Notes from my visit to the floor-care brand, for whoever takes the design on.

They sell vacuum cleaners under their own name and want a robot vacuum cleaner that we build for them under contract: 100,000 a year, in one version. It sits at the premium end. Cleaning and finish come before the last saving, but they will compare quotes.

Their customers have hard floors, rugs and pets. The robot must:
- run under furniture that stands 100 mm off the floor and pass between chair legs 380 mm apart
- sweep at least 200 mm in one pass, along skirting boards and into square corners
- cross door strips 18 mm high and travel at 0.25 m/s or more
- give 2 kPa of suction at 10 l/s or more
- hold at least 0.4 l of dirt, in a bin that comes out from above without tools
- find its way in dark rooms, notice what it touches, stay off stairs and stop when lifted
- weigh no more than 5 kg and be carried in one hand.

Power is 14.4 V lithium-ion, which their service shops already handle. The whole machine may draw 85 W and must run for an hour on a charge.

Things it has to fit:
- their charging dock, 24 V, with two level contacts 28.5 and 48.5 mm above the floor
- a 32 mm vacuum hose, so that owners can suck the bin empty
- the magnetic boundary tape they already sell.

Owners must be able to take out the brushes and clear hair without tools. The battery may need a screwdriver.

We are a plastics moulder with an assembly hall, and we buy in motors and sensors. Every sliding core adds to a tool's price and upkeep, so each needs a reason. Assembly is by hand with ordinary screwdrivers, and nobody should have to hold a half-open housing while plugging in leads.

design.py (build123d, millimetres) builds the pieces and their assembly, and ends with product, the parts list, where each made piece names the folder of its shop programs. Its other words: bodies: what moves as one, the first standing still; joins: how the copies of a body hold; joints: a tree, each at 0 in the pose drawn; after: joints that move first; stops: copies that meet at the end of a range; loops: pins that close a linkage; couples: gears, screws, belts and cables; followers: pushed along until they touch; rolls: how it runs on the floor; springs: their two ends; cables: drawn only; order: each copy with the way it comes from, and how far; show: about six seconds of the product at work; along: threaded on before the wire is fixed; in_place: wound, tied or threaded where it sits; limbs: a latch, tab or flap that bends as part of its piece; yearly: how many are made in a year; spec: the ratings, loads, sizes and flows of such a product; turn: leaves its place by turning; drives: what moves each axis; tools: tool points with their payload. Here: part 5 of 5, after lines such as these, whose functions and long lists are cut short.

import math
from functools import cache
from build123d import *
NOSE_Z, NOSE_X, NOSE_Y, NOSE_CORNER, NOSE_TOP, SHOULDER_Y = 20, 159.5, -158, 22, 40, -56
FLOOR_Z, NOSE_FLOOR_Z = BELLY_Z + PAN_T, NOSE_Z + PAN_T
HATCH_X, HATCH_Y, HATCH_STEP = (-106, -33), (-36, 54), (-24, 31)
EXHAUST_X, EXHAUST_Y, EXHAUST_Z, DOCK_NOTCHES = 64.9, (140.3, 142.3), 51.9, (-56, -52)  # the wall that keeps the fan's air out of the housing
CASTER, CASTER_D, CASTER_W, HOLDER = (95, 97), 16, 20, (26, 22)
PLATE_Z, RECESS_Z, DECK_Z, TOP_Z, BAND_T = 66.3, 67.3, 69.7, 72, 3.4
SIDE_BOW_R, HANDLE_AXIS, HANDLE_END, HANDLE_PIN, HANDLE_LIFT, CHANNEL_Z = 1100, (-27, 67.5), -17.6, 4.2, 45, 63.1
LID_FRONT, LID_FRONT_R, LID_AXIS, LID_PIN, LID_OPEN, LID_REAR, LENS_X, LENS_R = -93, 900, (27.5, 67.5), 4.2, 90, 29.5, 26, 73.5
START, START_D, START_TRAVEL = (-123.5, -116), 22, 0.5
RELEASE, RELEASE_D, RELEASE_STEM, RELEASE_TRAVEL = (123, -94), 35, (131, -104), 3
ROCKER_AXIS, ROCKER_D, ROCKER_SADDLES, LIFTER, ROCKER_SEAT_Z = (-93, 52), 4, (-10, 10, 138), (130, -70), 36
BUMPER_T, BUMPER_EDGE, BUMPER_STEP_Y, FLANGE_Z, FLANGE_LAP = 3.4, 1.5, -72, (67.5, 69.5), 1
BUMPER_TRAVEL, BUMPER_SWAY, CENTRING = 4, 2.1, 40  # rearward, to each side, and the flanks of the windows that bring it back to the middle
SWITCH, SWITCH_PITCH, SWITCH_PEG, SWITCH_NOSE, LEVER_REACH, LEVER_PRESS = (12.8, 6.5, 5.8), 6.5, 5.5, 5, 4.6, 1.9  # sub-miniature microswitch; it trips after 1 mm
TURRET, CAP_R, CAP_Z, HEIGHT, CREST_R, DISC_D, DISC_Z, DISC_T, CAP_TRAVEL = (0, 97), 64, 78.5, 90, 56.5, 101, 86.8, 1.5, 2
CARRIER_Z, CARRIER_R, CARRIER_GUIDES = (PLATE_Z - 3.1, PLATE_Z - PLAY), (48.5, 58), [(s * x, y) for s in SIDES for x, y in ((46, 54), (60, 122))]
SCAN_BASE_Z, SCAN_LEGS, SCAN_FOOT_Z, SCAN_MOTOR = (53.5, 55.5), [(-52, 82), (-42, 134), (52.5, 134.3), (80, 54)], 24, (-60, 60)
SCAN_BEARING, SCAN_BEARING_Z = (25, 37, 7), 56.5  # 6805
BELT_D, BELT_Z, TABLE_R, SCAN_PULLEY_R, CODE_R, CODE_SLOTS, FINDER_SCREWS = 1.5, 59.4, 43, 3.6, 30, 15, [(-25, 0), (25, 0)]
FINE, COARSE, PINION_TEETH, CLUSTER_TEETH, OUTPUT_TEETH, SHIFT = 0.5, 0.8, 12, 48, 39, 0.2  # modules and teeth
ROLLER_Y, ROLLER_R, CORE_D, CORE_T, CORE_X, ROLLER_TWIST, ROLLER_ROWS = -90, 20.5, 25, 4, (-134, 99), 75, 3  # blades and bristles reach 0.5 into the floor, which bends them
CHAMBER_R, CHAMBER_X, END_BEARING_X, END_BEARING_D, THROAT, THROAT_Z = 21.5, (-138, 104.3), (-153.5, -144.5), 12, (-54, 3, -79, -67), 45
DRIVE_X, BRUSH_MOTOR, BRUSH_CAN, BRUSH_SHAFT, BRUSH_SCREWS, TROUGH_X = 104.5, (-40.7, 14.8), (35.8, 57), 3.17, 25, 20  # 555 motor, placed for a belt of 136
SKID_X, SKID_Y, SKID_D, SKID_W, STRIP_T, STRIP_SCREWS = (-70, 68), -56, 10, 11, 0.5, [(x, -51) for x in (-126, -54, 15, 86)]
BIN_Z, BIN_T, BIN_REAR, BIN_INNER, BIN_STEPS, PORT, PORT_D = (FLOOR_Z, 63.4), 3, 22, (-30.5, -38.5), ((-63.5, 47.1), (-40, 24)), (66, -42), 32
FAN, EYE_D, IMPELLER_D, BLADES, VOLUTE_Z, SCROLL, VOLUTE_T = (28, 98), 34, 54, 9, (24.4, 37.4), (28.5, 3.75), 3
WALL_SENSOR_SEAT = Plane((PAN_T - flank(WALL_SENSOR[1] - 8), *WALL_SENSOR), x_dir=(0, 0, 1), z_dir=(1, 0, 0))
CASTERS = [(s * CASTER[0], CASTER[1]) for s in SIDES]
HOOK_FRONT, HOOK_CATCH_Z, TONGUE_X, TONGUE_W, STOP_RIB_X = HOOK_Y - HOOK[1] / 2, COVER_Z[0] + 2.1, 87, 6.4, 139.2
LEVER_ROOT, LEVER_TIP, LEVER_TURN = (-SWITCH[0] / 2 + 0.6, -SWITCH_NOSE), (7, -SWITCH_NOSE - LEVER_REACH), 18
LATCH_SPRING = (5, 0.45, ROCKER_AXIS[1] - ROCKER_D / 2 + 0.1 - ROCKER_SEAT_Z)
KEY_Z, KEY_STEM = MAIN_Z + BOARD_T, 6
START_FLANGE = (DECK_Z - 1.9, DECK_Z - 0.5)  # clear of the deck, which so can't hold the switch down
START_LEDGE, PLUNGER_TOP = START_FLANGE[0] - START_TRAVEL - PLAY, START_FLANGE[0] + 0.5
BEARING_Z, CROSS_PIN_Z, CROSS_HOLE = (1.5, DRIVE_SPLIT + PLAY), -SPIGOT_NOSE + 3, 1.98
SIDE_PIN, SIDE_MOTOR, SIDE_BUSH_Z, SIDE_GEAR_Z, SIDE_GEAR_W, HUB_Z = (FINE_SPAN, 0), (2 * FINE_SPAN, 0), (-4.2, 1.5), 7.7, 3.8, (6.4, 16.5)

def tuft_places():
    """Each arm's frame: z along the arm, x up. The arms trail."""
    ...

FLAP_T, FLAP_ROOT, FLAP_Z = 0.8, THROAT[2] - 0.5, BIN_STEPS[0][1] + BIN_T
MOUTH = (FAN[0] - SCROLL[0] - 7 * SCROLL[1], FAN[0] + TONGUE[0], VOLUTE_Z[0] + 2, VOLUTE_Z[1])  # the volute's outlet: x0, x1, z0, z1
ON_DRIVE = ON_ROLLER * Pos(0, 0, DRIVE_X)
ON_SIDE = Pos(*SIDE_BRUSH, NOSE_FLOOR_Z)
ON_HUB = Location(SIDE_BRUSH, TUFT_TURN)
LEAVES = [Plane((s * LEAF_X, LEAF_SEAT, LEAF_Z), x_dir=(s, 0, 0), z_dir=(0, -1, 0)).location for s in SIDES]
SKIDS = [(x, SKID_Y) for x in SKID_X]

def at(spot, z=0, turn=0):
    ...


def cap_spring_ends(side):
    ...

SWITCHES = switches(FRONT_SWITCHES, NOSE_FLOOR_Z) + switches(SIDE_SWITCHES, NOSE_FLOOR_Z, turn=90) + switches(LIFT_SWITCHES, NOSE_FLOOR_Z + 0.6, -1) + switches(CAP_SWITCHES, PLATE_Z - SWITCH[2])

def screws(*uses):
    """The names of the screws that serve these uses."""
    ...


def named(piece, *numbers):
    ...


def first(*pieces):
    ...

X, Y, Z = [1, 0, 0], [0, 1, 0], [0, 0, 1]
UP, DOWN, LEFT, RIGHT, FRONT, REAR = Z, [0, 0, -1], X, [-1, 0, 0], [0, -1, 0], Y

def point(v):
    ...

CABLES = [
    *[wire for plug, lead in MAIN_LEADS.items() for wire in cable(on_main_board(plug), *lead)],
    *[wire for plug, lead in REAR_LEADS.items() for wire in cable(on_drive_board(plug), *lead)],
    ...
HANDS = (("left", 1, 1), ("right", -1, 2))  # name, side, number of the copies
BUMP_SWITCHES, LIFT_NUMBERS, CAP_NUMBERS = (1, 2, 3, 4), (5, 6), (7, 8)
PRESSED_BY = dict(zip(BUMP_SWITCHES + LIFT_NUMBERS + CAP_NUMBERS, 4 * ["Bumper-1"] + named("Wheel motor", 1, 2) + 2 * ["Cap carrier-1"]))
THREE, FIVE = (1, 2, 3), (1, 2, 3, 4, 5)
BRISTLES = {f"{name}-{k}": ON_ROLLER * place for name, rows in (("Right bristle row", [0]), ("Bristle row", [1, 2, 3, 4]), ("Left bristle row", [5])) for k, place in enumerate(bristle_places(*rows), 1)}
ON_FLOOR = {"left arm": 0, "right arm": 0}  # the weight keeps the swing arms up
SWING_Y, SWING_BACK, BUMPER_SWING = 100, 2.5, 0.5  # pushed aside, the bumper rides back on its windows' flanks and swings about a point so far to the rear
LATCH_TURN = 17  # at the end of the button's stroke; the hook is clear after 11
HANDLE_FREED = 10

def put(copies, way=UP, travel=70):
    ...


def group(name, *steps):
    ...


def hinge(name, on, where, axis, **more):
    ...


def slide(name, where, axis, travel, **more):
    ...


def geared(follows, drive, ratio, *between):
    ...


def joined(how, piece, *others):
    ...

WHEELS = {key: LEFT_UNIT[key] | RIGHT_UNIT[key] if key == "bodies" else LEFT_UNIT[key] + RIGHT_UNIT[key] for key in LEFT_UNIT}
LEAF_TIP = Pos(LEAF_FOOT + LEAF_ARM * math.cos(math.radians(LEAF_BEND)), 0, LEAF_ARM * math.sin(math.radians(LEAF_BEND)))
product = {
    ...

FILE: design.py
    "joins": [
        *WHEELS["joins"],
        *joined("press", "Chassis-1", "Infrared sensor-4", *named("Strip sensor", 1, 2), *named("Switch", *BUMP_SWITCHES, *LIFT_NUMBERS), *named("Spring anchor", 1, 2)),
        *joined("snap", "Chassis-1", "Brush cover-1", "Battery connector-1", *named("Roller holder", 1, 2), *named("Infrared sensor", *THREE)),
        *joined("glue", "Chassis-1", "Battery pad-1", "Throat gasket-1", "Exhaust gasket-1", "Air duct-1"),  # the foams are self-adhesive; a bead of sealant closes the duct to the floor
        *joined("glue", "Air duct-1", "Filter gasket-1", "Fan gasket-1"),
        *joined("glue", "Rear grille-1", *named("Charging bow", 1, 2)),
        *[[f"Roller pin-{n}", f"Roller holder-{n}", "press"] for n in (1, 2)],
        *joined("press", "Spigot-1", "Cross pin-1", "Spigot pulley-1", *named("Spigot bearing inner", 1, 2)),
        ["Spigot bearing outer-1", "Drive housing-1", "press"], ["Motor pulley-1", "Brush rotor-1", "press"],
        ["Roller blades-1", "Roller core-1", "overmould"], *joined("press", "Roller core-1", *BRISTLES), *joined("glue", "Roller core-1", "Drive cap-1", "End cap-1"),
        *joined("glue", "Roller axle-1", "End cap-1", "Drive cap-1"), ["Ball bush-1", "Bearing cap-1", "press"],
        *joined("press", "Side gear case-1", "Side pin-1", *named("Bush", 5, 6)),
        ["Side gear-1", "Side shaft-1", "press"], ["Side brush hub-1", "Side shaft-1", "snap"],
        *joined("press", "Side brush hub-1", *named("Tuft", *FIVE)),
        ["Motor pinion-3", "Small rotor-1", "press"],
        ["Bin top-1", "Bin-1", "weld"], ["Inlet flap-1", "Bin-1", "glue"], ["Filter frame-1", "Bin-1", "snap"], ["Filter element-1", "Filter frame-1", "glue"], ["Port plug-1", "Bin top-1", "press"], ["Magnet-1", "Bin-1", "glue"],
        ["Impeller-1", "Fan rotor-1", "press"],
        ["Scanner bearing outer-1", "Scanner base-1", "press"], *joined("press", "Turntable-1", "Scanner bearing inner-1", "Slip ring rotor-1"),
        ["Scanner pulley-1", "Small rotor-2", "press"], ["Turret disc-1", "Turret cap-1", "glue"],
        *[join for n in THREE for join in joined("press", f"Sonar sleeve-{n}", "Bumper-1", f"Sonar-{n}")],
        *joined("press", "Top frame-1", "USB cover-1", *named("Switch", *CAP_NUMBERS)), ["USB socket-1", "Top frame-1", "snap"], ["Speaker-1", "Top frame-1", "glue"],
        ["Light guide-1", "Front deck-1", "glue"], ["Key board-1", "Rear deck-1", "glue"], ["Hinge element-1", "Lid-1", "glue"],
        *joined("solder", "Main board-1", "Start switch-1", "Bin sensor-1"),
    ],
    "joints": [
        *WHEELS["joints"],
        hinge("roller", "chassis", ON_DRIVE.position, X), hinge("roller rotor", "chassis", (ON_DRIVE * at(BRUSH_MOTOR)).position, X),
        hinge("side brush", "chassis", ON_SIDE.position, Z), hinge("side gear", "chassis", (ON_SIDE * at(SIDE_PIN)).position, Z), hinge("side rotor", "chassis", (ON_SIDE * at(SIDE_MOTOR)).position, Z),
        hinge("scanner", "chassis", (*TURRET, SCAN_BEARING_Z), Z), hinge("scanner rotor", "chassis", (*SCAN_MOTOR, BELT_Z), Z), hinge("fan", "chassis", (*FAN, VOLUTE_Z[1]), Z),
        *[hinge(f"rear roller {n}", "chassis", (*spot, CASTER_D / 2), X) for n, spot in enumerate(CASTERS, 1)],
        *[hinge(f"cover roller {n}", "chassis", (*spot, SKID_D / 2), X) for n, spot in enumerate(SKIDS, 1)],
        # The bumper floats: it gives way rearward, and swings aside at a knock on a corner or flank. Its sideways shift and its turn are given as one swing
        {"name": "bumper", "type": "turn-slide", "on": "chassis", "moves": "bumper", "at": [0, SWING_Y, FLANGE_Z[0]], "axis": REAR, "about": Z,
         "range": {"slide": [0, BUMPER_TRAVEL], "turn": [-BUMPER_SWING, BUMPER_SWING]}, "after": {"bumper.slide": SWING_BACK}},
        slide("cap", (*TURRET, CARRIER_Z[0]), REAR, CAP_TRAVEL), slide("start", (*START, KEY_Z), DOWN, START_TRAVEL),
        slide("start button", (*START, TOP_Z), DOWN, 0) | {"range": point((START_FLANGE[1] - DECK_Z, START_FLANGE[0] - START_LEDGE))},
        *[hinge(f"lever {n}", "chassis", (place * at(LEVER_ROOT, SWITCH[2] / 2)).position, point(place.z_axis.direction), range=[0, LEVER_TURN]) for n, place in enumerate(SWITCHES, 1)],
        hinge("handle", "chassis", (0, *HANDLE_AXIS), RIGHT, range=[0, HANDLE_LIFT], holds_by="hand"),
        slide("release", (*RELEASE_STEM, TOP_Z), DOWN, RELEASE_TRAVEL, after={"handle": HANDLE_FREED}), hinge("latch", "chassis", (0, *ROCKER_AXIS), X, range=[0, LATCH_TURN + 1]),
        hinge("lid", "chassis", (0, *LID_AXIS), RIGHT, range=[0, LID_OPEN], holds_by="hand", after={"handle": HANDLE_FREED, "release": RELEASE_TRAVEL}),
        slide("bin", (*PORT, BIN_Z[1]), UP, TOP_Z - BIN_Z[0], comes_out=True, holds_by="hand", after={"handle": HANDLE_FREED, "release": RELEASE_TRAVEL, "lid": LID_OPEN}),
    ],
    "stops": [
        *WHEELS["stops"],
        *[{"joint": joint, "at": end, "between": first(piece, "Top frame")} for joint, piece, ends in (
            ("bumper.slide", "Bumper", (0, BUMPER_TRAVEL)), ("cap", "Cap carrier", (0, CAP_TRAVEL)), ("handle", "Handle", (0, HANDLE_LIFT)), ("lid", "Lid", (0, LID_OPEN)), ("release", "Release button", (RELEASE_TRAVEL,))) for end in ends],
        {"joint": "release", "at": 0, "between": first("Release button", "Front deck")},
        {"joint": "start", "at": START_TRAVEL, "between": first("Start plunger", "Start switch")}, {"joint": "bin", "at": 0, "between": first("Bin", "Chassis")},
    ],
    "loops": WHEELS["loops"],
    "couples": [
        *WHEELS["couples"],
        {"follows": "roller rotor", "drive": "roller", "between": first("Motor pulley", "Spigot pulley"), "belt": "Toothed belt-1"},
        geared("side gear", "side brush", -CLUSTER_TEETH / PINION_TEETH, "First gear-3", "Side gear-1"), geared("side rotor", "side gear", -CLUSTER_TEETH / PINION_TEETH, "Motor pinion-3", "First gear-3"),
        {"follows": "scanner rotor", "drive": "scanner", "between": first("Scanner pulley", "Turntable"), "belt": "Scanner belt-1"},
    ],
    "followers": [{"joint": "latch", "between": first("Latch rocker", "Release button"), "toward": -1}, {"joint": "start button", "between": first("Start button", "Start plunger"), "toward": 1},
                  *[{"joint": f"lever {n}", "between": [f"Switch lever-{n}", piece], "toward": -1} for n, piece in PRESSED_BY.items()]],
    "limbs": [{"name": "flap", "of": "Inlet flap-1", "box": [[THROAT[0] - 3, FLAP_ROOT, FLAP_Z - 1], [THROAT[1] + 3, THROAT[3] + 3, FLAP_Z + FLAP_T + 1]], "at": [0, FLAP_ROOT, FLAP_Z + FLAP_T], "axis": X, "range": [0, 55]}],
    "rolls": {"along": FRONT, "wheels": [[f"{hand} wheel", f"Tyre-{n}"] for hand, _, n in HANDS] + [[f"{piece.lower()} {n}", f"{piece}-{n}"] for piece in ("Rear roller", "Cover roller") for n in (1, 2)]},
    "springs": [
        *WHEELS["springs"],
        *[{"copy": f"Cap spring-{n}", "from": ["chassis", point(cap_spring_ends(side)[0])], "to": ["cap", point(cap_spring_ends(side)[1])]} for _, side, n in HANDS],
        *[{"copy": f"Bumper spring-{n}", "from": ["chassis", point(leaf.position)], "to": ["bumper", point((leaf * LEAF_TIP).position)]} for n, leaf in enumerate(LEAVES, 1)],
        {"copy": "Latch spring-1", "from": ["chassis", [*RELEASE_STEM, ROCKER_SEAT_Z]], "to": ["latch", [*RELEASE_STEM, ROCKER_SEAT_Z + LATCH_SPRING[2]]]},
    ],
    "drives": [
        *WHEELS["drives"],
        {"joint": "roller", "by": first("Brush motor", "Brush rotor"), "rated": 0.1, "peak": 0.16, "speed": 10800},
        {"joint": "side brush", "by": first("Small motor", "Small rotor"), "rated": 0.025, "peak": 0.08, "speed": 1800},
        {"joint": "scanner", "by": ["Small motor-2", "Small rotor-2"], "rated": 0.012, "peak": 0.03, "speed": 1800},
        {"joint": "fan", "by": first("Fan motor", "Fan rotor"), "rated": 0.016, "peak": 0.02, "speed": 138000},
    ],
    "tools": [{"on": "Bin-1", "at": [PORT[0] / 2, PORT[1], sum(BIN_Z) / 2], "payload_kg": 0.25}],  # a full bin
    "cables": CABLES,
    "order": [
        put("Chassis-1"), put(named("Infrared sensor", *THREE) + named("Strip sensor", 1, 2) + named("Spring anchor", 1, 2) + first("Throat gasket", "Battery connector")),
        {"put": ["Exhaust gasket-1"], "path": [[0, -2, 0], [0, 0, 50]]},
        {"put": ["Infrared sensor-4"], "path": [point(WALL_SENSOR_SEAT.z_dir * 4), [0, 0, 50]]},
        *[put([f"Switch-{n}", f"Switch lever-{n}"]) for n in BUMP_SWITCHES + LIFT_NUMBERS],
        *[step for _, side, n in HANDS for step in (group(f"rear roller {n}", put(f"Roller holder-{n}"), put(f"Rear roller-{n}", DOWN), put(f"Roller pin-{n}", [side, 0, 0])), put(f"@rear roller {n}", DOWN))],
        group("grille", put("Rear grille-1"), put(named("Charging bow", 1, 2), REAR)), put("@grille"), put(screws("grille")),
        put(named("Bumper spring", 1, 2), FRONT), put(screws("leaf"), FRONT),
        *WHEELS["order"],
        group("spigot", put("Spigot-1"), put("Spigot pulley-1", LEFT), put(named("Spigot bearing inner", 2) + named("Spigot bearing outer", 2), LEFT)),
        group("roller drive", put("Drive housing-1"), put(first("Spigot bearing inner", "Spigot bearing outer"), LEFT), put(first("Brush motor", "Brush rotor"), RIGHT), put(screws("brush motor"), LEFT), put("Motor pulley-1", LEFT),
              put("Toothed belt-1", LEFT), put("@spigot", LEFT), put("Belt cover-1", LEFT), put(screws("belt cover"), LEFT), put("Cross pin-1", DOWN)),
        put("@roller drive"), put(screws("drive")), put("Motor strap-1"), put(screws("strap")),
        group("side lid", put("Side gear lid-1"), put(first("Small motor", "Small rotor")), put(screws("side motor"), DOWN), put("Motor pinion-3", DOWN)),
        group("side shaft", put("Side shaft-1"), put("Side gear-1")),
        group("side drive", put("Side gear case-1"), put("Bush-5", DOWN), put(["Bush-6", "Side pin-1"]), put("@side shaft"), put("First gear-3"), put("@side lid"), put(screws("side lid"))),
        put("@side drive"), put(screws("side case"), DOWN),
        group("duct", put("Air duct-1"), put("Filter gasket-1", FRONT), put("Fan gasket-1")), put("@duct"), put(screws("duct")),
        group("fan cover", put("Volute cover-1"), put(first("Fan motor", "Fan rotor")), put(screws("fan motor")), put("Impeller-1", DOWN)),
        group("fan", put("Volute-1"), put(named("Grommet", *THREE)), put(named("Spacer", *THREE)), put("@fan cover"), put(screws("volute"))), put("@fan"), put(screws("fan")),
        put("Drive board-1"), put(screws("drive board")),
        group("main board", put("Main board-1"), put(first("Start switch", "Start plunger")), put("Bin sensor-1")), put("@main board"), put(screws("main board")),
        group("scanner", put("Scanner base-1"), put(first("Scanner bearing inner", "Scanner bearing outer")), put("Light gate-1"), put(screws("gate")), put(["Small motor-2", "Small rotor-2"], DOWN),
              put(screws("scanner motor")), put("Scanner pulley-1"), put("Turntable-1"), put(first("Slip ring", "Slip ring rotor"), DOWN), put(screws("slip ring"), DOWN),
              {"put": ["Scanner belt-1"], "in_place": "wound"}, put("Range finder-1"), put(screws("finder")), put("Scanner drum-1"), put(screws("drum"))),
        put("@scanner"), put(screws("scanner")), put("Latch spring-1"), put("Latch rocker-1"), put(named("Pivot clamp", 3, 4)), put(screws("rocker")),
        group("bumper", put("Bumper-1"), put(named("Sonar sleeve", *THREE), REAR), *[put([f"Sonar-{n}", f"Sonar cone-{n}"], REAR) for n in THREE]),
        group("lid", put("Lid-1"), put("Hinge element-1", DOWN)), group("front deck", put("Front deck-1"), put("Light guide-1", DOWN)), group("rear deck", put("Rear deck-1"), put("Key board-1", DOWN)),
        group("cap", put("Turret cap-1"), put("Turret disc-1")),
        group("top", put("Top frame-1"), put("USB socket-1"), put("USB cover-1"), put("Speaker-1", DOWN), *[put([f"Switch-{n}", f"Switch lever-{n}"], DOWN) for n in CAP_NUMBERS],
              put("@bumper"), put(first("Release button", "Start button")), put("@lid"), put("Handle-1"),
              put("@front deck"), put(screws("front deck"), DOWN), put("@rear deck"), put(screws("rear deck"), DOWN),
              put("Cap carrier-1", DOWN), put(named("Washer", 3, 4, 5, 6), DOWN), put(screws("guide"), DOWN), put(named("Cap spring", 1, 2), DOWN), put("@cap"), put(screws("cap"), DOWN)),
        group("filter", put("Filter frame-1"), put("Filter element-1", REAR)),
        group("bin", put("Bin-1"), put("Magnet-1", DOWN), put("Inlet flap-1"), put("Bin top-1"), put("Port plug-1"), put("@filter", REAR)), put("@bin"),
        # The top's leads are plugged in while it stands 100 mm higher. As it comes down, the bumper's ribs bend the leaf springs back, and the lid's loop turns the hook aside
        put("@top"), put(screws("case"), DOWN),
        put("Battery pad-1", DOWN), put("Battery-1", DOWN), {"put": ["Hatch-1"], "turn": {"at": [0, HATCH_Y[0], FLOOR_Z], "axis": RIGHT, "angle": 12}, "from": [0, 1, -0.2], "travel": 60}, put(screws("hatch"), DOWN),
        group("end bearing", put("Bearing cap-1"), put("Ball bush-1", LEFT)),
        group("roller", put("Roller core-1"), put("Roller blades-1", LEFT, 250), *[put(row, point(place.x_axis.direction), 20) for row, place in BRISTLES.items()],
              put("Drive cap-1", LEFT), put("Roller axle-1", RIGHT, 250), put("End cap-1", RIGHT), put("@end bearing", RIGHT)),
        {"put": ["@roller"], "turn": {"at": [DRIVE_X + CROSS_PIN_Z, ROLLER_Y, NOSE_Z], "axis": FRONT, "angle": 5}, "path": [[-11.5, 0, -1], [0, 0, -60]]},
        *[group(f"cover roller {n}", put(f"Cover roller-{n}"), put(f"Long pin-{n + 2}", LEFT)) for n in (1, 2)],
        group("strip holder", put("Strip holder-1"), {"put": ["Floor strip-1"], "path": [[0, 0, 0.8], [0, -20, 0]]}, put("@cover roller 1"), put("@cover roller 2")),
        group("brush cover", put("Brush cover-1"), put("@strip holder", DOWN), put(screws("strip"), DOWN)),
        {"put": ["@brush cover"], "turn": {"at": [0, HOOK_FRONT - 1.7, HOOK_CATCH_Z], "axis": RIGHT, "angle": 5.5}, "path": [[0, -1, 0], [0, 0, -60]]},
        group("side brush", put("Side brush hub-1"), *[put(f"Tuft-{n}", point((ON_HUB * arm.location).z_axis.direction), 20) for n, arm in enumerate(tuft_places(), 1)]), put("@side brush", DOWN),
    ],
    "show": [
        {"move": {"start": START_TRAVEL}, "seconds": 0.3}, {"move": {"start": 0}, "seconds": 0.2},
        {"move": {**ON_FLOOR, "roll": 250, "roller": 3600, "side brush": 1440, "scanner": 1440, "fan": -7200}, "seconds": 2.5, "steady": True},
        {"move": {"bumper.slide": BUMPER_TRAVEL}, "seconds": 0.3},
        {"move": {**ON_FLOOR, "bumper.slide": 0, "roll": 150, "roller": 5040, "side brush": 2160, "scanner": 2160, "fan": -10080}, "seconds": 1, "steady": True},
        {"move": {"handle": HANDLE_FREED, "release": RELEASE_TRAVEL}, "seconds": 0.3}, {"move": {"lid": LID_OPEN}, "seconds": 0.7}, {"move": {"bin": 45}, "seconds": 0.7},
    ],
    # The size leaves out the side brush's tufts; the flow's pressure is suction
    "spec": {"size": [340, 340, HEIGHT], "grams": 4240, "volts": 14.4, "watts": 85, "run_hours": 1, "loads": [{"joint": "handle", "newtons": 42}],
             "flows": [{"of": "air", "bar": 0.02, "in": [sum(THROAT[:2]) / 2, sum(THROAT[2:]) / 2, THROAT_Z - 3], "out": point((sum(MOUTH[:2]) / 2, EXHAUST_Y[1] + 8, sum(MOUTH[2:]) / 2)), "open": {"flap": 55}}]},
}
